Back from a warehouse operator that runs and repairs its own fleet. They want about 200 driverless robots a year. Each backs under a loaded cart, lifts it, carries it to a picker who reads the order off a screen on the robot's mast, and sets it down.

The carts exist and won't change. A cart weighs up to 300 kg loaded. The opening under it is 720 mm wide and 375 mm high, and its end face is flat from there up to 460 mm. Once lifted, its centre of gravity can be 900 mm above the floor and 100 mm off the middle of the lifting surface. They want 30 mm of air under the cart's castors, within 5 seconds.

- At least 1.3 m/s laden, with a braking distance of 1 m at most.
- Turns on the spot, without a cart, inside a 1.2 m circle; parks in a bay 1,150 mm long.
- No taller than 1,450 mm; screen centre between 1.1 and 1.3 m up.
- 160 kg at most, for moving it between floors.
- Indoor concrete, nominally level, but the slope changes by up to 8 % at sunken slabs.
- 48 V, 8 hours' work on a charge. Their docks have two sprung contacts, 128 and 168 mm above the floor, and give 30 A.
- People work around it: ISO 3691-4. They will step on a parked robot (100 kg) and lean on the screen (300 N).

Their own fitters do the repairs. One fitter should change the battery in 20 minutes, and reach buttons and cameras without stripping the machine. If a robot dies under a cart, one person must be able to roll both out of the aisle.

We have our usual sheet-metal, welding, machining and coating shops, and suppliers for castings, extrusions, mouldings, formed plastics, printed parts, rubber and electronics.

**Design reasoning**

**What the cart fixes**

The cart's opening sets the body. I make the base 950 x 650 mm; over the screw heads it is 655 mm wide, which leaves 32 mm a side. The lowered deck stands 350 mm high, 25 mm under the cart. The mast stays outside, at the front. Two posts beside it carry fingers that meet the cart's end face 439 to 455 mm up. With the cart raised, that flat face spans 410 to 495 mm, so the fingers still bear on it.

I take the robot at 152 kg, 15 of them ballast at the front, so 452 kg laden, or 4,430 N. With the load at 900 mm and the rest of my own mass centred near 300 mm, the whole centre lies about 690 mm up, and up to 80 mm ahead of the middle, 52 mm behind it or 66 mm beside it.

The drive wheels sit at mid-length, with a castor near each corner. Wheels near one end would need only two castors. But with the axle 360 mm back, a spin would sweep 1.73 m. From the middle it sweeps 1.07 m.

**Grip without springs**

Braking at 1.5 m/s² takes 452 x 1.5 = 678 N at the tyres. Sprung drive wheels are the usual answer, but a spring pushes equally hard empty or laden. A third of the laden weight is 1,480 N, nearly the whole empty robot (1,490 N), whose castors would then carry next to nothing.

So the load itself makes the grip. On each side a rocker pivots 190 mm behind the axle and carries the drive wheel ahead and the rear castor behind. A lever pivots 190 mm ahead of the axle and carries the front castor; its tail bears on the rocker through a link. By the lever arms, a tyre takes half of its front castor's load and nine tenths of its rear one's. The tyres then never carry less than about a third of the weight, and need a friction of 678 / 1,480 = 0.46.

The rockers swing 3 degrees each way. The tyre then rises 9.9 mm while the front castor drops 5.0 and the rear one 8.9 mm: 14.9 mm over the front 360 mm and 18.8 over the rear 360, together a slope change of 9.4 %.

With the load to the rear, the front castors unload when the robot pulls away, because everything then rests on the rocker's pivot. That happens at 9.81 x (190 - 52) / (690 - 80) = 2.2 m/s². With the load forward, the rear ones unload in braking. By the lever arms they carry nothing once the weight acts 240 mm ahead of the axle, and the tyres' pull on the rockers counts as 100 mm more height: 9.81 x (240 - 80) / (690 + 100) = 2.0 m/s². So I set the ramp to 1.5.

Rockers and levers are milled from 45 mm 6061. In steel the four would weigh about 11 kg more. The castor arms are 10 mm laser-cut steel.

Each wheel has a 400 W servo of 1.27 N m and a 16:1 reducer, which give 1.27 x 16 x 0.9 = 18 N m rated and 54 at peak. Accelerating needs 678 x 0.08 / 2 = 27 N m, and rolling about 3. The reducer sets the motor 70 mm beside the axle, so both motors fit across the frame. The axle's outer 6205 bearing sees 1,140 x 62.5 / 23 = 3.1 kN at the highest tyre load I expect, against a rating of about 14 kN.

**Sixty millimetres of lift**

A scissor is flat, but lowered to 10 degrees it needs 3.09 kN / tan 10° = 17.5 kN of push. I use cranks instead: 30 mm throw, half a turn, 60 mm of lift. They stop at dead centre, where the load asks for almost no torque. Mid-stroke needs 315 x 9.81 x 0.03 = 93 N m. The 400:1 worm reducer is rated at 130 and locks itself, so a raised cart uses no power.

An 08B chain joins the front and rear shafts. With the load 100 mm to the rear, the rear shaft takes 66 N m, or 1.8 kN in a chain that breaks near 18 kN. Four track rollers run in slotted yokes of wear steel, so they pull the deck down as well as push it up, and they keep it level. Two ground posts in one rail take side loads, in self-aligning bushes.

**Frame and skin at 200 a year**

Webs and bulkheads are 5 mm laser-cut steel, slotted together and welded, with the webs standing on a 4 mm floor; a cast frame would need large patterns for few pieces. The skirt is separate panels and four identical stainless corner guards, so a fitter replaces only what was hit. The two big covers are vacuum-formed ABS. The screen's head is moulded ABS, because it needs bosses, a locating tongue and a flared neck; two moulds for 200 heads a year is thin use.

The waist is set back so that two 270-degree scanners at opposite corners can see all round between skirt and top.

**Where people lean and step**

The mast is two welded aluminium tubes, 50 x 25 x 4 mm. A push of 300 N at the screen makes 300 x 0.85 = 255 N m at the foot, or 21 MPa. The foot bolts through the top plate into a milled steel bridge on the front bulkhead, so the plate doesn't carry the bending alone.

Beside the deck the top is only a strip of 8 mm plate, so a 40 x 25 x 2 mm tube runs under each. A 100 kg person at mid-span gives 184 N m, 71 MPa in the tube alone.

The rockers' pivot lies only 190 mm behind the axle, so a lean on the screen or a step on the tail would soon lift the front castors. Each front corner therefore holds a 6.5 kg block of 110 mm steel plate, flame-cut to clear the castor's sweep and held to the web's flange by four countersunk screws. That makes 13 kg, 432 mm ahead of the axle. The blocks alone would bear 298 N at the screen, so the mast's bridge is steel too, 2 kg more than in aluminium.

**Power, cables and access**

The 48 V, 30 Ah battery lies low at the rear. The main 48 V leads run in lined clips outside the left web; most signals run at the height of a tray between the webs. Cables from the tray pass the moving deck's edge only at the ends, tied beneath a sheet roof. Motor leads have a loop for the rockers. The charging strips are switched off on both poles before the robot leaves its dock.

The frame is welded and coated first. Then come the drives, ballast, floor electrics, lift, tray, deck rails, battery and panels, then the top, deck and mast. The top goes down over loose leads, which are plugged in through four hatches. Each hatch hangs on two screws reached from above, and later gives access to the buttons and cameras of the top.

To change the battery, ten screws free the two rear guards and the panel, and two more free the clamp. The guards overlap the panel, so they must come off first; that is the price of covered edges.

**Against the sales note**

- Cart: fits, 32 mm a side and 25 mm above. Payload 300 kg: met on torque; a proof lift is to be done.
- Air under the cart's castors: 410 - 375 = 35 mm, met. Lift time: 180° at 45° a second takes 4 s, which leaves 1 s of the 5 for ramps: met.
- Speed: 1.5 m/s empty and 1.3 laden, met except over sunken slabs, where the operator must be asked whether slower will do. Braking distance: 1.5² / (2 x 1.5) = 0.75 m, met on the level while the tyres grip. A 3 % slope uses 0.3 of the 0.5 m/s² in hand; 8 % would take 0.8. So laden the drivers keep to 1.3 m/s and ramp at 1.0: that leaves 1.0, and stops it in 1.3² / 2 = 0.85 m.
- Grip: to be tested. With the load 100 mm to one side on a twisted floor I estimate a friction need of 0.6, and a dusty floor may not give it. The gentler ramp needs 0.4, but 0.7 down 8 %, so the robot's map marks sunken slabs, and it crosses them below 1.3 m/s on a still gentler ramp, both to be tested.
- Turning circle 1.07 m, length 1,006 mm, height 1,282 mm, screen centre 1,201 mm: met. The head's lower edge stands 18 mm ahead of the front safety edge, and that edge is only 366 mm wide; the scanners see the rest only 214 to 264 mm up, so the head needs a sensing edge of its own, not in the model yet.
- Mass: I budgeted 120 kg and the pieces add up to about 152, ballast included. Under 160, with 8 kg left for the lift's hand drive and the additions named here; to be weighed.
- Slope change: 9.4 %, met.
- Eight hours: 1,440 Wh allows 180 W on average. Electronics and brakes take about 105 W before converter losses, which leaves 75 W at most for driving. Rolling laden takes 2 x 3 x 1.3 / 0.08 = 98 W, so the operator must say how much of a shift that is, and the battery may have to grow. To be tested.
- Dock: strips at 128 and 168 mm, met. They lie 15 mm behind the front of the safety edge, so the reach of the dock's contacts is to be tested.
- Step: met against tipping and, over the tube, in strength: 71 MPa against about 170. A foot on the strip's outer edge, 76 mm out from the tube's middle, also twists it; that is to be worked out. Without ballast the tail's rim would bear only 137 x 190 / 285 = 91 kg before the front castors lift and the tail dips onto its buffers. With it the rim bears (137 x 190 + 13 x 620 + 2 x 580) / 285 = 124 kg.
- Leaning: not shown at the screen's centre, where the sum has only 8 N to spare, and missed elsewhere. Without ballast an empty robot's front castors would lift at 1,340 x 0.19 / 1.12 = 227 N, and it would rock back by up to 3 degrees onto its buffers. The ballast makes that 227 + (13 x 0.62 + 2 x 0.58) x 9.81 / 1.12 = 308 N at the screen's centre, but 308 x 1.12 / 1.20 = 287 N at the head's top edge, where it may still rock. Both figures assume that the rest of my own mass is centred over the axle, so the lean is to be tested. Pushed from behind, over the deck, the head nods forward onto the buffers at 1,490 x (0.24 - 0.042) / 1.30 = 227 N, some 20 N sooner than without ballast. Sideways, one side lifts at 1,490 x 0.24 / 1.20 = 298 N. So a lock must hold the rockers while the robot is parked, and has still to be drawn; the nod then starts at 1,490 x (0.33 - 0.042) / 1.20 = 358 N, and one side lifts at 1,490 x 0.26 / 1.20 = 323 N. The mast's tubes bear the 300 N, at 21 MPa against about 115 beside the welds; the foot plate and its welds have to be worked out; the ABS neck is to be tested.
- Battery in 20 minutes: to be tested. Buttons and cameras in the top: met. The floor camera needs the front panel off, the mast camera the mast's front shell, and the brake release button the screen.
- Dead robot: a held button on the head frees the wheel brakes from a buffer battery. The push is to be tested. Setting the cart down by hand is missed: the lift has no hand drive, so the cart stays up until the robot is repaired, above the fitter's hands. It must get one that can be reached under a cart; how to free the motor's brake has to be worked out.
- ISO 3691-4: risk assessment and performance levels are to be worked out before release, the rest to be assessed on the finished robot.

The missing hand drive, rocker lock and sensing edge hold up the release of the model below.

design.py (build123d, millimetres) builds the pieces and their assembly, and ends with product, the parts list, where each made piece names the folder of its shop programs. Its other words: bodies: what moves as one, the first standing still; joins: how the copies of a body hold; joints: a tree, each at 0 in the pose drawn; stops: copies that meet at the end of a range; loops: pins that close a linkage; couples: gears, screws, belts and cables; rolls: how it runs on the floor; cables: drawn only; order: each copy with the way it comes from, and how far; show: about six seconds of the product at work; along: threaded on before the wire is fixed; carries: the load of its use; yearly: how many are made in a year; spec: the ratings, loads, sizes and flows of such a product; drives: what moves each axis; tools: tool points with their payload. Part 1 of 5:

FILE: design.py
"""Lifting warehouse robot for 300 kg, with a screen mast. x points to the mast, y to the left, z up.

Frame plates and covers are drawn on the vehicle's datum: the floor, midway between the drive wheels.
"""

import functools
import math

from build123d import *


# ---- Skirt
LENGTH, WIDTH, CORNER_R = 950, 650, 110
SKIRT_Z, SKIRT_TOP, KICK_TOP = 25, 186, 72
GUARD_T, PANEL_T, END_T, SEAM = 1.2, 1.5, 2, 0.5
GUARD_X, GUARD_Y = 332, 184  # where a corner guard ends on the side and on the front
PANEL_LAP = 28  # a panel runs on under the guard
PANEL_X, PANEL_Y = LENGTH / 2 - GUARD_T, WIDTH / 2 - GUARD_T  # outer faces of the panels
FRAME_X, FRAME_Y = PANEL_X - END_T, PANEL_Y - PANEL_T
COVER_HOLE = 5.5  # for the M4 screws of panels and covers, with room for welding and heat
SKIRT_SCREW_Z = (38, 173)
GUARD_SCREW_X, GUARD_SCREW_Y, PANEL_SCREW_X, PANEL_SCREW_Y = 342, 198, 320, 170
LABEL_T, FILM_T = 1, 0.5  # name plate and number plate
NAME_PLATE = (368, 100, -118)  # length, height, middle along x
NUMBER_PLATE = (62, 80, 128, -45)  # degrees round the corner, height, middle z, middle angle
EDGE_H, EDGE_D, EDGE_Z, EDGE_SCREW_Y = 20, 20, 37, (-110, 0, 110)
EDGE_LEAD_Y, GROMMET_D = -55, 7
CONTACT_Z, CONTACT_L, CONTACT_W, CONTACT_T, CONTACT_PITCH = 148, 156, 22, 2, 40
INSULATOR_T, STUD_Y, INSULATOR_SCREW_Y = 3, 50, 66
CONTACT_NUT_H, LUG_T, LUG_L, LUG_OFFSET = 4.7, 1, 12, 11
SWITCH_Z, SWITCH_PITCH = 125, 38  # main switch
SOCKET_Y, SOCKET_Z = 105, 70  # socket for a hand charger on the rear panel

# ---- Waist and top
COVER_T, DRAFT = 3, 2  # the formed covers' walls lean by the draft
LEDGE_Z, WAIST_TOP, WAIST_L, WAIST_W, WAIST_R = 196, 277, 790, 490, 55
WELL_L, WELL_W = 776, 436  # opening in the waist cover and the soffit
SOFFIT_T = 2
HATCH_L, HATCH_W, HATCH_INSET, HATCH_EAR, HATCH_SCREW_X = 360, 60, 36, 24, 168  # one in each of the soffit's four sides
GUIDE_T, GUIDE_Z, SIDE_GUIDE_L, END_GUIDE_L = 4, 200, 640, 370
GUIDE_H = WAIST_TOP - SEAM - GUIDE_Z
TAPE_T, TAPE_W, TAPE_PITCH = 1.1, 12, 44  # two strips hold a guide, with air between it and the wall
LIGHT_L, LIGHT_W, BOARD_T, STRINGS, DIODES, DIODE_PITCH = 310, 14, 1.6, 3, 6, 16  # diode boards
LIGHT_SLOT_W, LIGHT_BRIDGE = 5, 5  # the diodes look down through slots in the soffit
SCANNER_X, SCANNER_Y, SCANNER_Z, SCANNER_SIDE, SCANNER_PITCH = 402, 266, 168, 60, 40
UPPER_Z, UPPER_TOP, UPPER_EDGE_R = 274, 344, 7
MAT_T, MAT_INSET = 3, 9
TOP_T, TOP_INSET = 8, 11
TOP_Z = UPPER_TOP - COVER_T - TOP_T
DECK_L, DECK_W, DECK_R, DECK_T, DECK_TOP, DECK_GAP = 670, 440, 25, 8, 350, 3
SIDE_CAMERA_Z, DEPTH_CAMERA_Z, SLOT_L, SLOT_H = 311, 293, 80, 12
BUTTON_Y, STOP_Z, START_Z, BUTTON_HOLE = 118, 311, 306, 22.5  # IEC 60947-5-1 hole for 22 mm buttons
POST_X, POST_Y, POST_L, POST_W, POST_TOP, POST_FOOT, POST_FOOT_T = 385, 190, 20, 30, 455, 24, 9
# A cart docks on the fingers' tips, with a flat end face from its underside at 375 up to 460; no part of it reaches under them
FINGER_L, FINGER_H, POST_SCREW_Y = 36, 16, 8
RIM_Y, RIM_L, RIM_W, RIM_H, RIM_WALL, RIM_ACCESS = 238, 770, 25, 40, 2, 12  # rails under the margins beside the deck
RIM_SCREW_X = [s * x for x in (110, 310, 370) for s in (1, -1)]

# ---- Mast and head
MAST_BACK, MAST_FRONT, MAST_W, MAST_TOP, MAST_SEAM, SHELL_T, SHELL_R = 403, 463, 196, 1052, 425, 2, 3
MAST_X = (MAST_BACK + MAST_FRONT) / 2
MAST_SCREW_X = (MAST_SEAM - 9, MAST_SEAM + 9)
MAST_SCREW_Z = [408 + 194 * group + 50 * row for group in range(4) for row in range(2)]
UPRIGHT_D, UPRIGHT_W, UPRIGHT_WALL, FOOT_T, CAP_T, BRACE_T, BRACE_H, VENT_D = 50, 25, 4, 10, 8, 4, 50, 11
SPINE_INSET = SHELL_T + 0.4  # the shells clear the welded spine
UPRIGHT_Y = MAST_W / 2 - SPINE_INSET - UPRIGHT_W / 2
UPRIGHT_Z = TOP_Z + TOP_T + FOOT_T
WINDOW_Z, WINDOW_H, WINDOW_TOP_W, WINDOW_LOW_W, WINDOW_T, LENS_Z = 970, 75, 168, 148, 1.5, 985
CAMERA_SIDE, CAMERA_PITCH, LENS_D, LENS_L = 32, 24, 14, 16
BRACE_X = MAST_FRONT + WINDOW_T - LENS_L
HEAD_TILT, HEAD_W, HEAD_UP, HEAD_DOWN, HEAD_T, HEAD_R, HEAD_WALL, HEAD_DRAFT, BEZEL_T = 20, 266, 87, 107, 45, 10, 2.5, 1, 8
GLASS_W, GLASS_H, GLASS_T, GLASS_X, GLASS_Z = 250, 158, 2.5, 476, 1201
SCREEN_W, SCREEN_H, SCREEN_T = 228, 143, 27  # 10.1 inch open-frame monitor
CHIN_X, CHIN_Z, CHIN_W, CHIN_R, FLARE_X, NECK_TOP = 501, 1065, 208, 5, 473, 1243
RELEASE_Y, RELEASE_Z = -60, 1120  # brake release on the back of the head
SCREEN_SCREWS = [(u, v) for u in (-107, 107) for v in (-45, 45)]
BEZEL_SCREW_V, BEZEL_SCREW_DEPTH = (-78, 58), 22  # on each side of the head
HEAD_SCREWS, HEAD_DUCTS, HEAD_PLATE_T = [(x, y) for x in (417, 439) for y in (-55, 55)], [(423, -17), (423, 17)], 6
MAST_BOLTS = [(MAST_X + dx, y) for dx in (-15, 15) for y in (-59, 59)]
MAST_DUCT = (424, 26, 56)  # cable way: middle x, length, width

# ---- Frame
PLATE, FLOOR_T, FLOOR_TOP, FIT = 5, 4, 31, 0.2
FLOOR_Z = FLOOR_TOP - FLOOR_T
BEND = 2 * PLATE  # outer radius of the frame's bends
WEB_Y, WEB_TOP, BULKHEAD_X, BULKHEAD_W, FLANGE_X, LOW_TOP, CROSS_Z = 140, 284, 360, 390, 386, 183, 240
TAB_X, TAB_Y, TAB_TOP = 281, 236, WAIST_TOP - COVER_T
TOP_SCREWS, TOP_SCREW_ROOM = [(376, y) for y in (-160, -80, 80, 160)], 13
CLINCH = {4: (5.4, 7.9, 2), 5: (6.4, 8.7, 2), 6: (8.7, 11, 4)}  # self-clinching nuts by thread: seat, body, height
ARCH_X, ARCH_Z = 112, 130
BRIDGE_Y, BRIDGE_H, BRIDGE_ARM, BRIDGE_BAR, BRIDGE_END = 131, 40, (47, 73), 12, 460  # carries the mast
BRIDGE_BOLTS = [(y, TOP_Z - z) for y in (-120, 120) for z in (10, 30)]
BRIDGE_SCREWS = [p for p in TOP_SCREWS if abs(p[1]) < BRIDGE_Y]
FLANGE_SCREWS = [p for p in TOP_SCREWS if p not in BRIDGE_SCREWS]
COVER_SCREWS = [(sx * 420, sy * 255) for sx in (1, -1) for sy in (1, -1)]
WAIST_SCREW = (315, 228)
CASTER_X, CASTER_Y, CASTER_H, CASTER_D, CASTER_W, TRAIL = 360, 220, 103, 75, 32, 30
CASTER_HOLES, CASTER_RELIEF = [(x, y) for x in (-40, 40) for y in (-30, 30)], 44
LEG_Y, SHELF_Z = 297, 132
BALLAST_Z, BALLAST_H, BALLAST_GAP, BALLAST_BORE = 85, 110, 4, 150  # a block in each front corner, outside the caster's sweep
BALLAST_SCREWS = [(y, z) for y in (160, 200) for z in (-30, 30)]  # z from the middle of its height

# ---- Drive modules: z runs outward along the axle from the rocker's inner face
# On each side a rocker carries the drive wheel and the rear caster, and a lever carries the front caster and bears on the rocker through a link.
# A tyre so takes half of its front caster's load and nine tenths of its rear one's: what a twisted floor or braking takes from one comes back by the other.
WHEEL_D, WHEEL_W, TREAD_T, TRACK = 160, 50, 8, 540
AXLE_Z, ROCKER_T, WHEEL_GAP, HUB_RECESS = WHEEL_D / 2, 45, 3, 12
ROCKER_Y = TRACK / 2 - WHEEL_W / 2 - WHEEL_GAP - ROCKER_T
ROCKER_MIDDLE, WHEEL_AT = ROCKER_Y + ROCKER_T / 2, ROCKER_T + WHEEL_GAP
PIVOT_X, PIVOT_D, ROCKER_SWING = 190, 30, 3  # the levers' shaft lies so far ahead of the axle, and the rockers' behind it
NOSE_L, NOSE_HALF, ARM_T, ARM_END = 98, CASTER_H - AXLE_Z, 10, 43  # from the pivot, on rocker and lever alike
ARM_SCREWS = [(x, z) for x in (NOSE_L - 12, ARM_END + 12) for z in (-12, 12)]  # from the pivot, and from the middle of the thickness
LINK_X, LINK_L, LINK_W, LINK_T, LINK_RECESS_W, TAIL_H = -54, 61, 24, 8, 36, 26
PIN_D, PIN_L, PIN_THREAD, PIN_THREAD_L = 12, 10, 10, 16  # ISO 7379 shoulder screws
LINK_BUSH_D, LINK_BUSH_FLANGE_D, LINK_BUSH_FLANGE_T = 14, 20, 1  # ISO 3547
STOP_X, STOP_TAB_Y, STOP_TAB_W, BUFFER_L, BUFFER_W, BUFFER_T, BUFFER_GAP = 330, 133, 36, 30, 20, 6, 8  # the rear arm's tab ends the swing in a window of the web
REDUCER_T, REDUCER_HALF, SPIGOT_L, MOTOR_X, STAGE_RATIO = 55, 38, 3, 70, 4
LAYSHAFT_X = 41
REDUCER_HOLES = [(x, y) for x in (-26, 26) for y in (-26, 26)]
WHEEL_BEARING, PIVOT_BEARING, LIFT_BEARING = (25, 52, 15), (25, 52, 15), (25, 47, 12)  # 6205-2RS, 6205-2RS, 6005-2RS
BEARING_GAP, AXLE_END_D, WASHER_T, SEAT_PRESS, END_THREAD = 8, 20, 4, 0.02, 18
BEARING_AT = (SPIGOT_L, SPIGOT_L + WHEEL_BEARING[2] + BEARING_GAP)
SEAT_DEPTH = BEARING_AT[1] + WHEEL_BEARING[2]
HUB_FROM, HUB_TO = WHEEL_AT + HUB_RECESS, WHEEL_AT + WHEEL_W - HUB_RECESS
SERVO_SIDE, SERVO_L, SERVO_SPIGOT, SERVO_PCD, SERVO_SHAFT, SERVO_SHAFT_L, SERVO_FLANGE_T = 60, 130, 50, 70, 14, 30, 8  # 60 mm servo flange
KEYS = {25: (8, 7, 4, 3.3), 20: (6, 6, 3.5, 2.8), 14: (5, 5, 3, 2.3)}  # DIN 6885 by shaft: width, height, depth in shaft, depth in hub
AXLE_KEYS = [(25, 20, (HUB_FROM + HUB_TO) / 2), (AXLE_END_D, 40, -28)]  # shaft, length, middle

# ---- Lift
CHAIN_PITCH, TEETH, SPAN_LINKS, ROLLER_D, LINK_H = 12.7, 18, 35, 8.5, 11.8  # ISO 606 08B
PITCH_R = CHAIN_PITCH / 2 / math.sin(math.pi / TEETH)
SHAFT_X, SHAFT_Z, SHAFT_D, THROW = SPAN_LINKS * CHAIN_PITCH / 2, 228, 25, 30
HOUSING_D, HOUSING_T, HOUSING_SPIGOT, HOUSING_PCD = 88, 15, 54, 68
SPROCKET_L, TOOTH_W, CRANK_T, CRANK_R, FOLLOWER_BORE, FOLLOWER_D, FOLLOWER_W = 18, 7.2, 18, 24, 10, 30, 15
HOUSING_FACE = WEB_Y + HOUSING_T
SPROCKET_Y = HOUSING_FACE + BEARING_GAP
CRANK_Y = SPROCKET_Y + SPROCKET_L
SHAFT_END = CRANK_Y + CRANK_T
SHAFT_KEYS = [(32, -180), (16, 189), (50, 85)]  # length, middle: sprocket and crank, crank, reducer
SENSOR_R, VANE_W = 56, 16  # a crank's tip covers a sensor within 8 degrees of dead centre, 0.3 mm of the deck's height
SENSOR_Z = (SHAFT_Z - SENSOR_R, SHAFT_Z + SENSOR_R)
WORM_DROP, WORM_Y, PINION_Y, WORM_BOX, WORM_PCD, WORM_RATIO, HELICAL_RATIO = 63, -52, -88, 122, 115, 80, 5
RAIL_Y, RAIL_L, RAIL_W, RAIL_H = 182, 660, 40, 30
YOKE_T, YOKE_SCREW_X, DECK_SCREW_X = 10, 20, (-265, -90, 90, 265)
DECK_GUARD_T, DECK_GUARD_Z = 2, DECK_TOP - 2 * THROW - 4
RAIL_Z = DECK_TOP - DECK_T - DECK_GUARD_T - RAIL_H
# The four rollers hold the deck level; two posts, both in the right rail, take its side loads in self-aligning bushes.
GUIDE_X, POST_D, POST_SOCKET, COLLAR_T, REST_T = 312, 20, 20, 8, 4
BUSH_D, BUSH_L, BUSH_FLANGE_T, BUSH_PITCH, BUSH_ACCESS = 32, 42, 6, 46, 11
BUSH_FLOAT, OVERRUN = 0.75, 2  # the bushes are screwed tight with posts and rail in place
BUSH_Z = RAIL_Z - REST_T - BUSH_L
BUSH_SCREWS = [(s * BUSH_PITCH / 2, 0) for s in (1, -1)]
COLLAR_Z = BUSH_Z - 2 * THROW - OVERRUN - COLLAR_T
SHOE_T, SHOE_SCREW_X, SHOE_SCREW_Z, SHOE_WASHER_T = 33, 22, 166, 2
SHOE_TOP = SHAFT_Z - PITCH_R - LINK_H / 2

# ---- Electrics
BATTERY_X, BATTERY_L, BATTERY_W, BATTERY_H, HANDLE_W, HANDLE_Z = -310, 190, 260, 150, 110, 50
CLAMP_T, CLAMP_W, CLAMP_SCREW = 3, 150, (44, 40)
TRAY_Z, TRAY_T, TRAY_BACK, TRAY_FRONT, TRAY_SCREW_X, TRAY_SCREW_Z = 205, 3, -175, 135, 115, 235
TRAY_TOP, TRAY_DUCT = TRAY_Z + TRAY_T, (5, 31, -110, 20, 10)
PAD_T, PAD_SQUEEZED, PAD_Z = 5, 3.5, (18, 135)
# Cables pass under the deck's guard only at the ends, tied up under a sheet roof
ROOF_X, ROOF_Y, ROOF_W, ROOF_Z, ROOF_T = 190, -30, 114, 272, 2
ROOF_SCREWS = [(ROOF_Y + y, ROOF_Z + 15) for y in (-35, 35)]
# The 48 V leads run along the outside of the left web, in clips, and through lined ways
HARNESS_Z, WAY_L, WAY_H, WAY_R, WEB_WAYS_X, BULKHEAD_WAY_Y = 160, 44, 26, 8, (-420, 320, 420), 170
CLIPS_X = {18: (-290, -200, 200, 270), 14: (-100, 10, 120)}  # by the loop's diameter: for four leads, and for two
CLIP_W, CLIP_T, CLIP_REACH = 12, 2.5, 9
CLIP_Z = HARNESS_Z - max(CLIPS_X) / 2 - CLIP_REACH
SCANNER_WAY_X, SCANNER_WAY_Z, SCANNER_WAY_D = 372, 210, 14  # beyond the bulkheads, away from chain and cranks
EAR_T = 3
# Boxed units: length, width, height, screw holes
DRIVER = (116, 76, 34, [(-66, 0), (66, 0)])
CONTACTOR = (44, 44, 56, [(0, -30), (0, 30)])
CHARGE_CONTACTOR = (56, 64, 50, [(0, -38), (0, 38)])
LIMITER = (60, 56, 40, [(-36, 0), (36, 0)])
CHOPPER = (44, 96, 36, [(0, -56), (0, 56)])
FUSE_BLOCK = (96, 52, 32, [(-54, 0), (54, 0)])
CONVERTER = (96, 72, 32, [(-56, 0), (56, 0)])
BUFFER_PACK = (56, 76, 44, [(0, -46), (0, 46)])
BRAKE_RELAY = (56, 76, 30, [(0, -46), (0, 46)])
SPEAKER = (56, 56, 28, [(0, -36), (0, 36)])
FLOOR_CAMERA = (50, 50, 44, [(0, -33), (0, 33)])
COMPUTER = (140, 116, 52, [(x, y) for x in (-78, 78) for y in (-40, 40)])
SAFETY_UNIT = (76, 100, 50, [(0, -58), (0, 58)])
RADIO = (70, 76, 26, [(0, -46), (0, 46)])
DRIVERS_AT = [(278, y) for y in (86, -86, 0)]  # left wheel, right wheel, lift
FUSES_AT, CONTACTORS_AT, LIMITER_AT = (-90, 200), [(-4, 210), (44, 210)], (112, 200)  # x and z on the left web, behind the waist cover
CONVERTERS_AT, CHOPPER_AT, BUFFER_AT, RELAY_AT = [(-32, -60), (-32, 60)], (374, -66), (-128, -56), (-128, 56)
CHARGER_AT, SPEAKER_AT, FLOOR_CAMERA_AT = (418, 86), (426, -86), (426, 0)
COMPUTER_AT, SAFETY_AT, RADIO_AT, CONTROL_AT = (-82, 62), (75, -64), (75, 64), (-85, -66)
CONTROL_L, CONTROL_W, STANDOFF_L = 140, 90, 10
CONTROL_HOLES = [(x * (CONTROL_L / 2 - 5), y * (CONTROL_W / 2 - 5)) for x in (-1, 1) for y in (-1, 1)] + [(0, -24), (0, 24)]
CONTROL_PLUGS = {"supply": (-48, -35), "left lights": (-25, -35), "safety": (0, -35), "low": (24, -35), "high": (48, -35), "right lights": (-50, 35),
                 "computer": (-30, 35), "battery": (-10, 35), "drivers": (10, 35), "sounder": (30, 35), "charge": (50, 35)}
ON_FLOOR = [*((DRIVER, p) for p in DRIVERS_AT), *((CONVERTER, p) for p in CONVERTERS_AT), (CHOPPER, CHOPPER_AT), (BUFFER_PACK, BUFFER_AT), (BRAKE_RELAY, RELAY_AT),
            (CHARGE_CONTACTOR, CHARGER_AT), (SPEAKER, SPEAKER_AT), (FLOOR_CAMERA, FLOOR_CAMERA_AT)]
ON_WEB = [(FUSE_BLOCK, FUSES_AT), *((CONTACTOR, p) for p in CONTACTORS_AT), (LIMITER, LIMITER_AT)]
ON_TRAY = [(COMPUTER, COMPUTER_AT), (SAFETY_UNIT, SAFETY_AT), (RADIO, RADIO_AT)]
FLOOR_SCREWS, WEB_UNIT_SCREWS, TRAY_UNIT_SCREWS = ([(x + u, y + v) for unit, (x, y) in units for u, v in unit[3]] for units in (ON_FLOOR, ON_WEB, ON_TRAY))
BRACKET_T, SCANNER_BRACKET_T, SCANNER_SCREW_Z = 2, 3, 147
SIDE_CAMERA_Y, DEPTH_CAMERA_X, DEPTH_PITCH = 307, 444, 45
SIDE_BRACKET_SCREWS = [(x, SIDE_CAMERA_Y - 14) for x in (-26, 26)]
DEPTH_BRACKET_SCREWS = [(DEPTH_CAMERA_X + 12, y) for y in (-22, 22)]
BUTTON_BRACKET_T, BUTTON_BRACKET_W = 3, 50
BUTTON_BRACKET_SCREWS = [(452, BUTTON_Y + y) for y in (-17, 17)]
LIGHTS_AT = [((WAIST_L + GUIDE_T) / 2 + TAPE_T, 0, 90)] + [(x, (WAIST_W + GUIDE_T) / 2 + TAPE_T, 180) for x in (160, -160)]  # x, y, angle: centred on the light guides' edges
LIGHT_PLUG_X, BOARD_HOLE, CONTROL_R = LIGHT_L / 2 - 9, 3.2, 3

# ---- Metric threads: pitch and clearance hole
PITCH = {3: 0.5, 4: 0.7, 5: 0.8, 6: 1, 8: 1.25, 10: 1.5, 12: 1.75}
CLEAR = {3: 3.4, 4: 4.5, 5: 5.5, 6: 6.6, 8: 9, 10: 11}

UP, DOWN, FORE, AFT, LEFT, RIGHT = (0, 0, 1), (0, 0, -1), (1, 0, 0), (-1, 0, 0), (0, 1, 0), (0, -1, 0)
BOTH = (1, -1)
ON_BASE = (Align.CENTER, Align.CENTER, Align.MIN)
TWICE = (Location(), Rot(0, 0, 180))  # the two ends, and the two sides, share their pieces
CORNER = (LENGTH / 2 - CORNER_R, WIDTH / 2 - CORNER_R)
LEAN = math.tan(math.radians(DRAFT))
# The head's face: x across, y up the screen, z toward the reader
HEAD_FACE = Plane((GLASS_X, 0, GLASS_Z), x_dir=LEFT, z_dir=(math.cos(math.radians(HEAD_TILT)), 0, math.sin(math.radians(HEAD_TILT))))


# ======== Sketches and features that many pieces share

def outline(*corners):
    """A closed outline through (u, v), or (u, v, radius) for a rounded corner."""
    with BuildSketch() as sketch:
        Polygon(*[c[:2] for c in corners], align=None)
        for u, v, radius in (c for c in corners if len(c) > 2):
            fillet(sketch.vertices().sort_by_distance((u, v, 0))[0], radius)
    return sketch.sketch


def mirrored(*half):
    """An outline that is symmetric about u = 0, from the corners of one half."""
    return outline(*half, *[(-u, *rest) for u, *rest in reversed(half)])


def window(u0, u1, v0, v1, radius):
    return outline((u0, v0, radius), (u1, v0, radius), (u1, v1, radius), (u0, v1, radius))


def folded(t, radius, *line):
    """The section of a sheet that lies to the left of a line, with bends of that inner radius."""
    ways = [(Vector(b) - Vector(a)).normalized() for a, b in zip(line, line[1:])]
    near, far = [], []
    for k, point in enumerate(line):
        legs = ways[max(k - 1, 0):k + 1]
        across = Vector(point) + (legs[0] + legs[-1]).rotate(Axis.Z, 90) * t / (1 + legs[0].dot(legs[-1]))
        radii = [(), ()] if len(legs) == 1 else [(radius + t,), (radius,)][::1 if legs[0].cross(legs[1]).Z > 0 else -1]
        near.append((*point, *radii[0]))
        far.append((across.X, across.Y, *radii[1]))
    return outline(*near, *reversed(far))


def at(point, way):
    """A place whose z points that way."""
    return Plane(point, z_dir=way).location


def ring_of(pcd, count=4, start=45):
    return [(pcd / 2 * math.cos(a), pcd / 2 * math.sin(a)) for a in (math.radians(start + 360 * k / count) for k in range(count))]


def both_ends(points):
    return [(s * x, s * y) for s in BOTH for x, y in points]


def holes(points, way, d, depth):
    """Holes from points on a face that looks that way."""
    with Locations(*[at(p, way) for p in points]):
        Hole(d / 2, depth)


def blind_threads(points, way, d, depth):
    """Tapped holes, drilled four pitches deeper than their thread."""
    holes(points, way, d, depth)
    holes(points, way, round(d - PITCH[d], 1), depth + 4 * PITCH[d])


def countersunk(points, way, d, depth):
    """Clearance holes for ISO 10642 screws."""
    with Locations(*[at(p, way) for p in points]):
        CounterSinkHole(CLEAR[d] / 2, 1.12 * d, depth, 90)


def turned(*profile):
    """Revolves a profile of (diameter, z) about z."""
    revolve(Plane.XZ * outline(*[(d / 2, z) for d, z in profile]), Axis.Z)


def hub_keyway(d, length, place=Location()):
    """A keyway toward +x through a bore along z."""
    with Locations(place):
        Box(d / 2 + KEYS[d][3], KEYS[d][0], length, align=(Align.MIN, Align.CENTER, Align.MIN), mode=Mode.SUBTRACT)


def keyseat_plane(d, z):
    """The floor of a keyseat toward +x in a shaft along z."""
    return Plane((d / 2 - KEYS[d][2], 0, z), x_dir=UP, z_dir=FORE)


def along_y(y):
    """A sketch plane at y with u = x and v = z; it is extruded toward -y."""
    return Plane.XZ.offset(-y)


def upper_wall(y, z):
    """A place on the front wall of the upper cover, which leans with the draft."""
    return Plane((LENGTH / 2 - (z - UPPER_Z) * LEAN, y, z), x_dir=LEFT, z_dir=(1, 0, LEAN)).location


# ======== Skirt

def make_side_panel():
    half, flange = GUARD_X + PANEL_LAP, 305
    with BuildPart() as panel:
        extrude(along_y(PANEL_Y) * window(-half, half, SKIRT_Z, SKIRT_TOP, 2), PANEL_T)
        for z in (SKIRT_Z, SKIRT_TOP):  # room for the stiffening flanges, with their bend reliefs
            with BuildSketch(along_y(PANEL_Y)):
                with Locations((0, z)):
                    Rectangle(2 * flange, 4 * PANEL_T)
                with Locations((-flange - 1, z), (flange + 1, z)):
                    Rectangle(2, 6 * PANEL_T)
            extrude(amount=PANEL_T, mode=Mode.SUBTRACT)
        extrude(Plane.YZ * folded(PANEL_T, PANEL_T, (PANEL_Y - 18, SKIRT_Z), (PANEL_Y, SKIRT_Z), (PANEL_Y, SKIRT_TOP), (PANEL_Y - 18, SKIRT_TOP)), flange, both=True)
        holes([(s * GUARD_SCREW_X, PANEL_Y, z) for s in BOTH for z in SKIRT_SCREW_Z], LEFT, COVER_HOLE, PANEL_T)
        holes([(s * PANEL_SCREW_X, PANEL_Y, SKIRT_SCREW_Z[1]) for s in BOTH], LEFT, COVER_HOLE, PANEL_T)
    return panel.part


def end_panel():
    """What the front and the rear panel have in common."""
    half = GUARD_Y + PANEL_LAP
    with BuildPart() as panel:
        extrude(Plane.YZ.offset(FRAME_X) * window(-half, half, SKIRT_Z, SKIRT_TOP, 2), END_T)
        holes([(PANEL_X, s * GUARD_SCREW_Y, z) for s in BOTH for z in SKIRT_SCREW_Z], FORE, COVER_HOLE, END_T)
        holes([(PANEL_X, s * PANEL_SCREW_Y, SKIRT_SCREW_Z[1]) for s in BOTH], FORE, COVER_HOLE, END_T)
        holes([(PANEL_X, y, EDGE_Z) for y in EDGE_SCREW_Y], FORE, CLEAR[4], END_T)
        holes([(PANEL_X, EDGE_LEAD_Y, EDGE_Z)], FORE, GROMMET_D, END_T)  # the safety edge's lead
    return panel.part


def make_front_panel():
    with BuildPart() as panel:
        add(end_panel())
        holes([(PANEL_X, s * STUD_Y, CONTACT_Z + t * CONTACT_PITCH / 2) for s in BOTH for t in BOTH], FORE, 11, END_T)  # clear of the live studs
        holes([(PANEL_X, s * INSULATOR_SCREW_Y, CONTACT_Z) for s in BOTH], FORE, CLEAR[4], END_T)
    return panel.part


def make_rear_panel():
    with BuildPart() as panel:
        add(end_panel())
        holes([(PANEL_X, 0, SWITCH_Z)], FORE, 35, END_T)  # main switch
        holes([(PANEL_X, s * SWITCH_PITCH / 2, SWITCH_Z + t * SWITCH_PITCH / 2) for s in BOTH for t in BOTH], FORE, CLEAR[4], END_T)
        holes([(PANEL_X, SOCKET_Y, SOCKET_Z)], FORE, BUTTON_HOLE, END_T)
        with BuildSketch(Plane.YZ.offset(FRAME_X)):  # vents
            with Locations((-85, SWITCH_Z), (85, SWITCH_Z)), GridLocations(0, 12, 1, 6):
                SlotOverall(70, 4)
        extrude(amount=END_T, mode=Mode.SUBTRACT)
    return panel.part


def make_corner_guard():
    """Drawn about the corner's centre at half height; top and bottom are alike, so it serves all four corners."""
    leg, middle = CORNER[0] - GUARD_X, (SKIRT_Z + SKIRT_TOP) / 2
    with BuildPart() as guard:
        extrude(folded(GUARD_T, CORNER_R - GUARD_T, (CORNER_R, GUARD_Y - CORNER[1]), (CORNER_R, CORNER_R), (-leg, CORNER_R)), middle - SKIRT_Z, both=True)
        holes([(GUARD_SCREW_X - CORNER[0], CORNER_R, z - middle) for z in SKIRT_SCREW_Z], LEFT, COVER_HOLE, GUARD_T)
        holes([(CORNER_R, GUARD_SCREW_Y - CORNER[1], z - middle) for z in SKIRT_SCREW_Z], FORE, COVER_HOLE, GUARD_T)
    return guard.part


def flat_plate(length, height, t, radius=1):
    with BuildPart() as plate:
        with BuildSketch():
            RectangleRounded(length, height, radius)
        extrude(amount=t)
    return plate.part


def make_kick_strip():
    return flat_plate(2 * (GUARD_X - SEAM), KICK_TOP - SKIRT_Z, GUARD_T)


def make_name_plate():
    return flat_plate(*NAME_PLATE[:2], LABEL_T)


def make_number_plate():
    sweep_angle, height = NUMBER_PLATE[:2]
    with BuildPart() as plate:
        with BuildSketch(Plane.XZ):
            with Locations((CORNER_R, 0)):
                Rectangle(FILM_T, height, align=(Align.MIN, Align.CENTER))
        revolve(axis=Axis.Z, revolution_arc=sweep_angle)
    return plate.part


def make_contact_strip():
    with BuildPart() as strip:
        add(flat_plate(CONTACT_L, CONTACT_W, CONTACT_T, 3))
        holes([(s * STUD_Y, 0, CONTACT_T) for s in BOTH], UP, 5, CONTACT_T)  # for self-clinching M5 studs
    return strip.part


def make_contact_insulator():
    with BuildPart() as plate:
        add(flat_plate(CONTACT_L + 8, CONTACT_PITCH + CONTACT_W + 6, INSULATOR_T, 5))
        holes([(s * STUD_Y, t * CONTACT_PITCH / 2, INSULATOR_T) for s in BOTH for t in BOTH], UP, CLEAR[5], INSULATOR_T)
        holes([(s * INSULATOR_SCREW_Y, 0, INSULATOR_T) for s in BOTH], UP, CLEAR[4], INSULATOR_T)
    return plate.part


# ======== Waist

def plan(inset):
    """The base's outline, set in by so much."""
    return window(-LENGTH / 2 + inset, LENGTH / 2 - inset, -WIDTH / 2 + inset, WIDTH / 2 - inset, CORNER_R - inset)


@functools.cache
def waist_body(wall, foot=0):
    """The waist cover's outside, or with a wall its inside; foot carries the skirt on downward."""
    low, spread = SKIRT_TOP + SEAM - foot, (WAIST_TOP - LEDGE_Z + wall) * LEAN - wall
    with BuildPart() as body:
        extrude(Plane.XY.offset(low) * plan(wall - foot * LEAN), LEDGE_Z - wall - low, taper=DRAFT)
        fillet(body.edges().group_by(Axis.Z)[-1], 8 - 0.8 * wall)
        with BuildSketch(Plane.XY.offset(LEDGE_Z - wall)):
            RectangleRounded(WAIST_L + 2 * spread, WAIST_W + 2 * spread, WAIST_R + spread)
        extrude(amount=WAIST_TOP - LEDGE_Z, taper=DRAFT)
        fillet(body.edges().group_by(Axis.Z)[-1], 6 - 0.8 * wall)
        ledge = body.faces().filter_by(Plane.XY).sort_by(Axis.Z)[1]
        fillet(ledge.inner_wires()[0].edges(), 3 + wall)
    return body.part


def well():
    return window(-WELL_L / 2, WELL_L / 2, -WELL_W / 2, WELL_W / 2, 24)


SCANNER_PLACES = [turn * Pos(SCANNER_X, SCANNER_Y) * Rot(0, 0, 45) for turn in TWICE]
SCANNER_BAY, SCANNER_SILL = SCANNER_SIDE / 2 + 3, 191


def scanner_windows():
    """The hole in which a scanner stands, and the notch in the ledge before it, each with the height of its floor."""
    return [(window(-SCANNER_BAY, SCANNER_BAY, -SCANNER_BAY, SCANNER_BAY, 10), SKIRT_TOP), (window(0, 70, -SCANNER_BAY, SCANNER_BAY, 6), SCANNER_SILL)]


def make_waist_cover():
    with BuildPart() as cover:
        add(waist_body(0))
        add(waist_body(COVER_T, 1), mode=Mode.SUBTRACT)
        extrude(Plane.XY.offset(WAIST_TOP) * well(), -20, mode=Mode.SUBTRACT)
        for place in SCANNER_PLACES:
            for opening, floor in scanner_windows():
                extrude(Pos(0, 0, floor) * place * opening, 20, mode=Mode.SUBTRACT)
        holes([(s * WAIST_SCREW[0], t * WAIST_SCREW[1], WAIST_TOP) for s in BOTH for t in BOTH], UP, COVER_HOLE, COVER_T + 1)
    return cover.part


def make_side_light_guide():
    return flat_plate(SIDE_GUIDE_L, GUIDE_H, GUIDE_T)


def make_end_light_guide():
    return flat_plate(END_GUIDE_L, GUIDE_H, GUIDE_T)


def make_light_board():
    return flat_plate(LIGHT_L, LIGHT_W, BOARD_T)


# The boards lie face down on the soffit, inside the housing
LIGHT_PLACES = [turn * Pos(x, y, WAIST_TOP + SOFFIT_T + BOARD_T) * Rot(0, 0, angle) * Rot(180, 0, 0) for turn in TWICE for x, y, angle in LIGHTS_AT]
HATCHES = [turn * place for turn in TWICE for place in (Pos(LENGTH / 2 - HATCH_INSET, 0, WAIST_TOP) * Rot(0, 0, -90), Pos(0, WIDTH / 2 - HATCH_INSET, WAIST_TOP))]
HATCH_NUTS = [(s * HATCH_SCREW_X, 0) for s in BOTH]
HATCH_SCREWS = [tuple((hatch * Pos(*p)).position)[:2] for hatch in HATCHES for p in HATCH_NUTS]
HATCH_H = TOP_Z - WAIST_TOP


def light_slots():
    """One under each string of diodes; the light guide's edge closes them from below."""
    inner, end = (DIODES * DIODE_PITCH - LIGHT_BRIDGE) / 2, LIGHT_L / 2 - 2
    return [window(x0, x1, -LIGHT_SLOT_W / 2, LIGHT_SLOT_W / 2, 1) for x0, x1 in ((-end, -inner - LIGHT_BRIDGE), (-inner, inner), (inner + LIGHT_BRIDGE, end))]


def make_soffit():
    """Closes the underside of the upper cover and carries the diode boards."""
    with BuildPart() as soffit:
        extrude(plan(COVER_T + 1.5), SOFFIT_T)
        extrude(well(), SOFFIT_T, mode=Mode.SUBTRACT)
        holes([(s * WAIST_SCREW[0], t * WAIST_SCREW[1], SOFFIT_T) for s in BOTH for t in BOTH], UP, COVER_HOLE, SOFFIT_T)
        for place in LIGHT_PLACES:
            for slot in light_slots():
                extrude(Pos(0, 0, -place.position.Z) * place * slot, SOFFIT_T, dir=UP, mode=Mode.SUBTRACT)
        notch = window(-HATCH_L / 2 - SEAM, HATCH_L / 2 + SEAM, -HATCH_W / 2 - SEAM, HATCH_W, 1)
        for hatch in HATCHES:
            extrude(Pos(0, 0, -WAIST_TOP) * hatch * notch, SOFFIT_T, dir=UP, mode=Mode.SUBTRACT)
    return soffit.part


def make_hatch():
    """Opens the room behind buttons and cameras to a hand in the waist. It hangs from the top plate, and drops once its two screws are out."""
    t, end, tip = SOFFIT_T, HATCH_L / 2, HATCH_L / 2 - HATCH_EAR
    with BuildPart() as hatch:
        extrude(Plane.XZ * folded(t, t, (-tip, HATCH_H), (-end, HATCH_H), (-end, 0), (end, 0), (end, HATCH_H), (tip, HATCH_H)), HATCH_W / 2, both=True)
        holes([(*p, HATCH_H) for p in HATCH_NUTS], UP, CLINCH[4][0], t)
    return hatch.part


# ======== Top

def deck_well():
    x, y = DECK_L / 2 + DECK_GAP, DECK_W / 2 + DECK_GAP
    return window(-x, x, -y, y, DECK_R + DECK_GAP)


def top_windows():
    """Where deck, mast and posts pass the upper cover and its mat."""
    posts = [window(POST_X - POST_L / 2 - POST_FOOT - 2, POST_X + POST_L / 2 + 2, y - POST_W / 2 - 2, y + POST_W / 2 + 2, 4) for y in (POST_Y, -POST_Y)]
    return [deck_well(), window(MAST_BACK + 1.5, MAST_FRONT - 1.5, -MAST_W / 2 + 1.5, MAST_W / 2 - 1.5, 4), *posts]


@functools.cache
def upper_body(wall, foot=0):
    """The upper cover's outside, or with a wall its inside; foot carries it on downward."""
    with BuildPart() as body:
        extrude(Plane.XY.offset(UPPER_Z - foot) * plan(wall - foot * LEAN), UPPER_TOP - wall - UPPER_Z + foot, taper=DRAFT)
        fillet(body.edges().group_by(Axis.Z)[-1], UPPER_EDGE_R - 0.75 * wall)
    return body.part


def make_upper_cover():
    with BuildPart() as cover:
        add(upper_body(0))
        add(upper_body(COVER_T, 1), mode=Mode.SUBTRACT)
        for opening in top_windows():
            extrude(Plane.XY.offset(UPPER_TOP) * opening, -COVER_T - 1, mode=Mode.SUBTRACT)
        holes([(*p, UPPER_TOP) for p in COVER_SCREWS + HATCH_SCREWS], UP, COVER_HOLE, COVER_T + 1)
        holes([(*p, UPPER_TOP) for p in both_ends(TOP_SCREWS)], UP, TOP_SCREW_ROOM, COVER_T + 1)
        for s in BOTH:  # the rear end repeats the front
            holes([(0, s * WIDTH / 2, SIDE_CAMERA_Z)], (0, s, 0), LENS_D + 1, 8)
            with BuildSketch(Plane.YZ.offset(s * LENGTH / 2)):
                with Locations((0, DEPTH_CAMERA_Z)):
                    SlotOverall(SLOT_L, SLOT_H)
            extrude(amount=8, both=True, mode=Mode.SUBTRACT)
        with Locations(*[turn * upper_wall(y, z) * Pos(0, 0, 1) for turn in TWICE for y, z in ((BUTTON_Y, STOP_Z), (-BUTTON_Y, START_Z))]):
            Hole(BUTTON_HOLE / 2, 8)
    return cover.part


def make_camera_window():
    with BuildPart() as pane:
        with BuildSketch():
            SlotOverall(SLOT_L - 0.4, SLOT_H - 0.4)
        extrude(amount=COVER_T)
    return pane.part


def make_top_mat():
    with BuildPart() as mat:
        extrude(plan(MAT_INSET), MAT_T)
        for opening in top_windows():
            extrude(opening, MAT_T, mode=Mode.SUBTRACT)
        holes([(*p, MAT_T) for p in COVER_SCREWS + HATCH_SCREWS], UP, 9, MAT_T)
        holes([(*p, MAT_T) for p in both_ends(TOP_SCREWS)], UP, TOP_SCREW_ROOM, MAT_T)
    return mat.part


POST_SCREWS = [(-POST_L / 2 - POST_FOOT / 2 - 2, s * POST_SCREW_Y) for s in BOTH]
POST_H = POST_TOP - TOP_Z - TOP_T


def post_outline():
    x = POST_L / 2
    return Plane.XZ * outline((-x - POST_FOOT, 0), (x, 0), (x, POST_H, 2), (-x, POST_H), (-x, POST_FOOT_T, 8), (-x - POST_FOOT, POST_FOOT_T, 2))


def make_stop_post():
    with BuildPart() as post:
        extrude(post_outline(), POST_W / 2, both=True)
        holes([(*p, POST_FOOT_T) for p in POST_SCREWS], UP, CLEAR[5], POST_FOOT_T)
        holes([(POST_L / 2, s * POST_SCREW_Y, POST_H - FINGER_H / 2) for s in BOTH], FORE, CLEAR[4], POST_L)
    return post.part


def finger_outline():
    return outline((0, -POST_W / 2), (0, POST_W / 2), (-FINGER_L, POST_W / 2, 10), (-FINGER_L, -POST_W / 2, 10))


def make_post_finger():
    with BuildPart() as finger:
        extrude(finger_outline(), FINGER_H, dir=UP)
        blind_threads([(0, s * POST_SCREW_Y, FINGER_H / 2) for s in BOTH], FORE, 4, 12)
    return finger.part


def make_deck_plate():
    with BuildPart() as deck:
        add(flat_plate(DECK_L, DECK_W, DECK_T, DECK_R))
        countersunk([(x, s * RAIL_Y, DECK_T) for x in DECK_SCREW_X for s in BOTH], UP, 8, DECK_T)
    return deck.part


# ======== Mast and head

SHELL_Z = UPPER_TOP + MAT_T


def mast_shell(face_x, seam_x, screw_x):
    """A channel from a face of the mast to the seam on its sides."""
    side = math.copysign(MAST_W / 2, face_x - seam_x)
    with BuildPart() as shell:
        extrude(Plane.XY.offset(SHELL_Z) * folded(SHELL_T, SHELL_R, (seam_x, -side), (face_x, -side), (face_x, side), (seam_x, side)), MAST_TOP - SEAM - SHELL_Z)
        holes([(screw_x, MAST_W / 2, z) for z in MAST_SCREW_Z], LEFT, COVER_HOLE, MAST_W)
    return shell.part


def make_mast_front_shell():
    with BuildPart() as shell:
        add(mast_shell(MAST_FRONT, MAST_SEAM + SEAM / 2, MAST_SCREW_X[1]))
        holes([(MAST_FRONT, 0, LENS_Z)], FORE, LENS_D + 3, SHELL_T)
    return shell.part


def make_mast_rear_shell():
    return mast_shell(MAST_BACK, MAST_SEAM - SEAM / 2, MAST_SCREW_X[0])


def make_mast_window():
    with BuildPart() as pane:
        extrude(mirrored((WINDOW_LOW_W / 2, 0, 4), (WINDOW_TOP_W / 2, WINDOW_H, 3)), WINDOW_T)
        holes([(0, LENS_Z - WINDOW_Z, WINDOW_T)], UP, LENS_D + 1, WINDOW_T)
    return pane.part


TO_HEAD = HEAD_FACE.location.inverse()  # shell and bezel are drawn on the head's face, square to which they leave their moulds
TILT_SIN, TILT_COS = math.sin(math.radians(HEAD_TILT)), math.cos(math.radians(HEAD_TILT))
APRON_X = CHIN_X - HEAD_WALL
SEAM_KNEE = (GLASS_X - BEZEL_T * TILT_COS - APRON_X) / TILT_SIN
TONGUE_T, TONGUE_H, BEZEL_LUG_W, BEZEL_LUG_T, BEZEL_LUG_PLAY = 1.1, 2, 14, 2, 0.1
HEAD_LEAN = math.tan(math.radians(HEAD_DRAFT))
BEZEL_SCREWS = [at((s * (HEAD_W / 2 - (BEZEL_SCREW_DEPTH - BEZEL_T) * HEAD_LEAN), v, -BEZEL_SCREW_DEPTH), (s, 0, -HEAD_LEAN)) for s in BOTH for v in BEZEL_SCREW_V]
BEZEL_LUG_FACES = [place * Pos(0, 0, -HEAD_WALL - BEZEL_LUG_PLAY) for place in BEZEL_SCREWS]
INSERT_HOLE, INSERT_HEAD_D, INSERT_GRIP, INSERT_L = 4, 6, 1.6, 3.2  # the insert's head lies behind the lug


def head_outline(inset):
    return window(-HEAD_W / 2 + inset, HEAD_W / 2 - inset, -HEAD_DOWN + inset, HEAD_UP - inset, HEAD_R - inset)


def behind_seam():
    """The shell's side of the seam, which follows the screen and then runs down behind the chin."""
    low = SEAM_KNEE - 150 * TILT_COS
    with BuildPart() as side:
        extrude(Plane.YZ * outline((150, -BEZEL_T), (SEAM_KNEE, -BEZEL_T), (low, -BEZEL_T - 150 * TILT_SIN), (low, -170), (150, -170)), HEAD_W, both=True)
    return side.part


def head_body(wall):
    """The head behind its bezel, with the flared neck; with a wall, the room inside."""
    rear, low, half, top = MAST_BACK + wall, MAST_TOP + wall, MAST_W / 2 - wall, NECK_TOP - wall
    flare = [(rear, half - 1.2, SHELL_R + SHELL_T - wall), (FLARE_X, half, 60), (CHIN_X, CHIN_W / 2 - wall)]
    with BuildPart() as body:
        extrude(TO_HEAD * Pos(0, 0, low) * outline(*flare, *[(x, -y, *r) for x, y, *r in reversed(flare)]), 300, dir=(0, TILT_COS, TILT_SIN))
        side = outline((rear - 1, low), (MAST_FRONT, low), (CHIN_X, CHIN_Z + wall), (CHIN_X, top + 60), (rear - 1, top))
        extrude(TO_HEAD * Plane.XZ.location * side, HEAD_W, both=True, mode=Mode.INTERSECT)
        underside = body.faces().sort_by_distance((TO_HEAD * Pos((MAST_FRONT + CHIN_X) / 2, 0, low)).position)[0]
        fillet([edge for edge in underside.edges() if abs(edge.center().X) > half / 2], CHIN_R - wall)
        split(bisect_by=Plane.XY.offset(-BEZEL_T), keep=Keep.BOTTOM)
        add(screen_case(wall))
    return body.part


def screen_case(wall):
    with BuildPart() as case:
        extrude(Plane.XY.offset(-BEZEL_T) * head_outline(wall), BEZEL_T + wall - HEAD_T, taper=HEAD_DRAFT)
        fillet(case.edges().group_by(Axis.Z)[0], 8 - wall)
    return case.part


def bosses(points, z, d, height, mode=Mode.ADD):
    """Round bosses or cores that stand on z with a diameter d, drafted."""
    with Locations(*[at((*p, z), UP if height > 0 else DOWN) for p in points]):
        Cone(d / 2, d / 2 - abs(height) * HEAD_LEAN, abs(height), align=ON_BASE, mode=mode)


def head_shell_as_moulded():
    with BuildPart() as shell:
        add(head_body(0))
        add(head_body(HEAD_WALL), mode=Mode.SUBTRACT)
        add(behind_seam(), mode=Mode.INTERSECT)
        extrude(Plane.XY.offset(-BEZEL_T) * (head_outline(HEAD_WALL - TONGUE_T - 0.2) & window(-HEAD_W, HEAD_W, SEAM_KNEE + 2, HEAD_W, 1)), -TONGUE_H - 0.2, mode=Mode.SUBTRACT)
        bosses(SCREEN_SCREWS, 1 - HEAD_T, 9.5, HEAD_T - SCREEN_T - 1)
        bosses(SCREEN_SCREWS, -SCREEN_T, CLEAR[4] + 0.6, SCREEN_T - HEAD_T, Mode.SUBTRACT)
    return shell.part


NECK_DOWN = (0, -TILT_COS, -TILT_SIN)
RELEASE_SWITCH = Plane((MAST_BACK, RELEASE_Y, RELEASE_Z), x_dir=RIGHT, z_dir=AFT).location
NECK_HOLES = {d: [(TO_HEAD * Pos(*p, MAST_TOP)).position for p in points] for d, points in ((CLEAR[5], HEAD_SCREWS), (20, HEAD_DUCTS))}


def make_head_shell():
    with BuildPart() as shell:
        add(head_shell_as_moulded())
        for d, points in NECK_HOLES.items():  # drilled
            holes(points, NECK_DOWN, d, HEAD_WALL)
        with Locations(TO_HEAD * RELEASE_SWITCH):
            Hole(BUTTON_HOLE / 2, HEAD_WALL + 1)
        with Locations(*BEZEL_SCREWS):
            Hole(CLEAR[3] / 2, HEAD_WALL + 1)
    return shell.part


def glass_outline(gap):
    return window(-GLASS_W / 2 - gap, GLASS_W / 2 + gap, -GLASS_H / 2 - gap, GLASS_H / 2 + gap, 4 + gap)


def bezel_body(wall):
    """The bezel's outside, or with a wall the room behind it, before it is cut along the seam."""
    with BuildPart() as body:
        extrude(Plane.XY.offset(-2 * BEZEL_T) * head_outline(wall - 0.1), 2 * BEZEL_T - wall, taper=HEAD_DRAFT)
        fillet(body.edges().group_by(Axis.Z)[-1], max(3 - wall, 1))
    return body.part


def bezel_lug():
    """Reaches into the shell beside its right wall, for a screw from outside."""
    wall, end, step = HEAD_W / 2 - HEAD_WALL, -BEZEL_SCREW_DEPTH - BEZEL_LUG_W / 2, -BEZEL_T - TONGUE_H
    face = [(wall - BEZEL_LUG_PLAY + (z + BEZEL_T) * HEAD_LEAN, z) for z in (step, end)]
    with BuildPart() as lug:
        with BuildSketch(Plane.XY.offset(-2)):
            with Locations((wall, 0)):
                Rectangle(2 * BEZEL_LUG_T, BEZEL_LUG_W)
        extrude(amount=end + 2, taper=HEAD_DRAFT / 2)
        extrude(Plane.XZ * outline((0, 0), (wall + 0.5, 0), (wall + 0.5, step), *face, (0, end)), BEZEL_LUG_W, both=True, mode=Mode.INTERSECT)
    return lug.part

def chin_face(top):
    with BuildPart() as chin:
        face = mirrored((CHIN_W / 2, CHIN_Z - 0.8, CHIN_R), (CHIN_W / 2, top))
        extrude(TO_HEAD * Plane.YZ.offset(APRON_X).location * face, HEAD_WALL / TILT_COS, dir=UP)
        fillet(chin.faces().sort_by(Axis((0, 0, 0), (0, -TILT_SIN, TILT_COS)))[-1].edges().sort_by(Axis.Y)[:-1], HEAD_WALL - 1)
    return chin.part


def head_bezel_as_moulded():
    with BuildPart() as bezel:
        add(bezel_body(0))
        add(bezel_body(HEAD_WALL), mode=Mode.SUBTRACT)
        add(behind_seam(), mode=Mode.SUBTRACT)
        knee = GLASS_Z - (HEAD_DOWN - 1) * TILT_COS - 2 * BEZEL_T * TILT_SIN
        add(chin_face(knee + 1))
        extrude(Plane.XY.offset(-1) * glass_outline(2.3), -GLASS_T - 1)  # the ledge under the glass
        extrude(glass_outline(0.3), -GLASS_T, mode=Mode.SUBTRACT)
        extrude(window(-SCREEN_W / 2 - 0.5, SCREEN_W / 2 + 0.5, -SCREEN_H / 2 - 0.5, SCREEN_H / 2 + 0.5, 2), -BEZEL_T, mode=Mode.SUBTRACT)
        tongue = head_outline(HEAD_WALL - TONGUE_T) - head_outline(HEAD_WALL)  # locates it in the shell
        extrude(Plane.XY.offset(-BEZEL_T) * (tongue & window(-HEAD_W, HEAD_W, SEAM_KNEE + 3, HEAD_W, 1)), -TONGUE_H)
        with Locations(*[Pos(0, v) * turn for v in BEZEL_SCREW_V for turn in TWICE]):
            add(bezel_lug())
    return bezel.part


def make_head_bezel():
    with BuildPart() as bezel:
        add(head_bezel_as_moulded())
        with Locations(*BEZEL_LUG_FACES):  # drilled for M3 inserts
            Hole(INSERT_HOLE / 2, BEZEL_LUG_T)
    return bezel.part


def mast_duct():
    x, length, width = MAST_DUCT
    return window(x - length / 2, x + length / 2, -width / 2, width / 2, 8)


def make_head_plate():
    """Clamps the whole floor of the head's neck to the mast."""
    with BuildPart() as plate:
        inset = HEAD_WALL + 1.5
        extrude(window(MAST_BACK + inset, MAST_FRONT - inset, inset + 2 - MAST_W / 2, MAST_W / 2 - inset - 2, 4), HEAD_PLATE_T)
        extrude(mast_duct(), HEAD_PLATE_T, mode=Mode.SUBTRACT)
        holes([(*p, HEAD_PLATE_T) for p in HEAD_SCREWS], UP, 5, HEAD_PLATE_T)
    return plate.part


def mast_end_plate(t, points, d):
    """Foot or cap of the mast's spine, flush with the uprights' outer faces, where the seam stays unwelded."""
    with BuildPart() as plate:
        inset = SPINE_INSET
        extrude(window(MAST_BACK + inset, MAST_FRONT - inset, inset - MAST_W / 2, MAST_W / 2 - inset, SHELL_R - SEAM), t)
        extrude(mast_duct(), t, mode=Mode.SUBTRACT)
        holes([(*p, t) for p in points], UP, d, t)
        holes([(MAST_X, s * UPRIGHT_Y, t) for s in BOTH], UP, VENT_D, t)  # vents the uprights
    return plate.part


def make_mast_foot():
    return mast_end_plate(FOOT_T, MAST_BOLTS, CLEAR[8])


def make_mast_cap():
    return mast_end_plate(CAP_T, HEAD_SCREWS, CLEAR[5])


UPRIGHT_L = MAST_TOP - CAP_T - UPRIGHT_Z


def make_mast_upright():
    """Tapped through both walls, so that it serves either side."""
    with BuildPart() as upright:
        with BuildSketch():
            Rectangle(UPRIGHT_D, UPRIGHT_W)
            Rectangle(UPRIGHT_D - 2 * UPRIGHT_WALL, UPRIGHT_W - 2 * UPRIGHT_WALL, mode=Mode.SUBTRACT)
        extrude(amount=UPRIGHT_L)
        holes([(x - MAST_X, UPRIGHT_W / 2, z - UPRIGHT_Z) for x in MAST_SCREW_X for z in MAST_SCREW_Z], LEFT, 4, UPRIGHT_W)
    return upright.part


def make_mast_brace():
    """Ties the uprights; the upper one carries the camera."""
    with BuildPart() as brace:
        add(flat_plate(2 * UPRIGHT_Y - UPRIGHT_W, BRACE_H, BRACE_T))
        holes([(0, 0, BRACE_T)], UP, LENS_D + 1, BRACE_T)
        holes([(s * CAMERA_PITCH / 2, s * CAMERA_PITCH / 2, BRACE_T) for s in BOTH], UP, CLEAR[3], BRACE_T)
    return brace.part


# ======== Frame

def make_floor_plate():
    end, edge, bay = FRAME_X - BEND, WEB_Y + 6, WEB_Y - 10
    with BuildPart() as floor:
        extrude(mirrored((ARCH_X, -bay, 8), (ARCH_X, -edge, 4), (end, -edge, 5), (end, edge, 5), (ARCH_X, edge, 4), (ARCH_X, bay, 8)), FLOOR_T)
        for x0, x1 in ((BATTERY_X - 80, BATTERY_X + 80), (42, 195)):
            extrude(window(x0, x1, -100, 100, 20), FLOOR_T, mode=Mode.SUBTRACT)
        with BuildSketch():  # the units' own bases close these
            for unit, places in ((DRIVER, DRIVERS_AT), (CONVERTER, CONVERTERS_AT)):
                with Locations(*places):
                    RectangleRounded(unit[0] - 10, unit[1] - 16, 10)
        extrude(amount=FLOOR_T, mode=Mode.SUBTRACT)
        holes([(*p, FLOOR_T) for p in FLOOR_SCREWS], UP, 4, FLOOR_T)
        holes([(*p, FLOOR_T) for p in CLAMP_SCREWS], UP, 5, FLOOR_T)
        holes([(*p, FLOOR_T) for p in (SPEAKER_AT, FLOOR_CAMERA_AT)], UP, 38, FLOOR_T)
    return floor.part


STOP_WINDOW = (STOP_X - 25, STOP_X + 25, CASTER_H - BUFFER_T - BUFFER_GAP, CASTER_H + ARM_T + BUFFER_T + BUFFER_GAP, 4)
WEB_WINDOWS = [STOP_WINDOW, (225, 290, 48, 128, 15), (372, 445, 48, 130, 15), (128, 158, 48, 128, 14), (296, 344, 190, 245, 12), (88, 132, 160, 220, 12)]


def cable_way(grow=0):
    return window(-WAY_L / 2 - grow, WAY_L / 2 + grow, -WAY_H / 2 - grow, WAY_H / 2 + grow, WAY_R + grow)
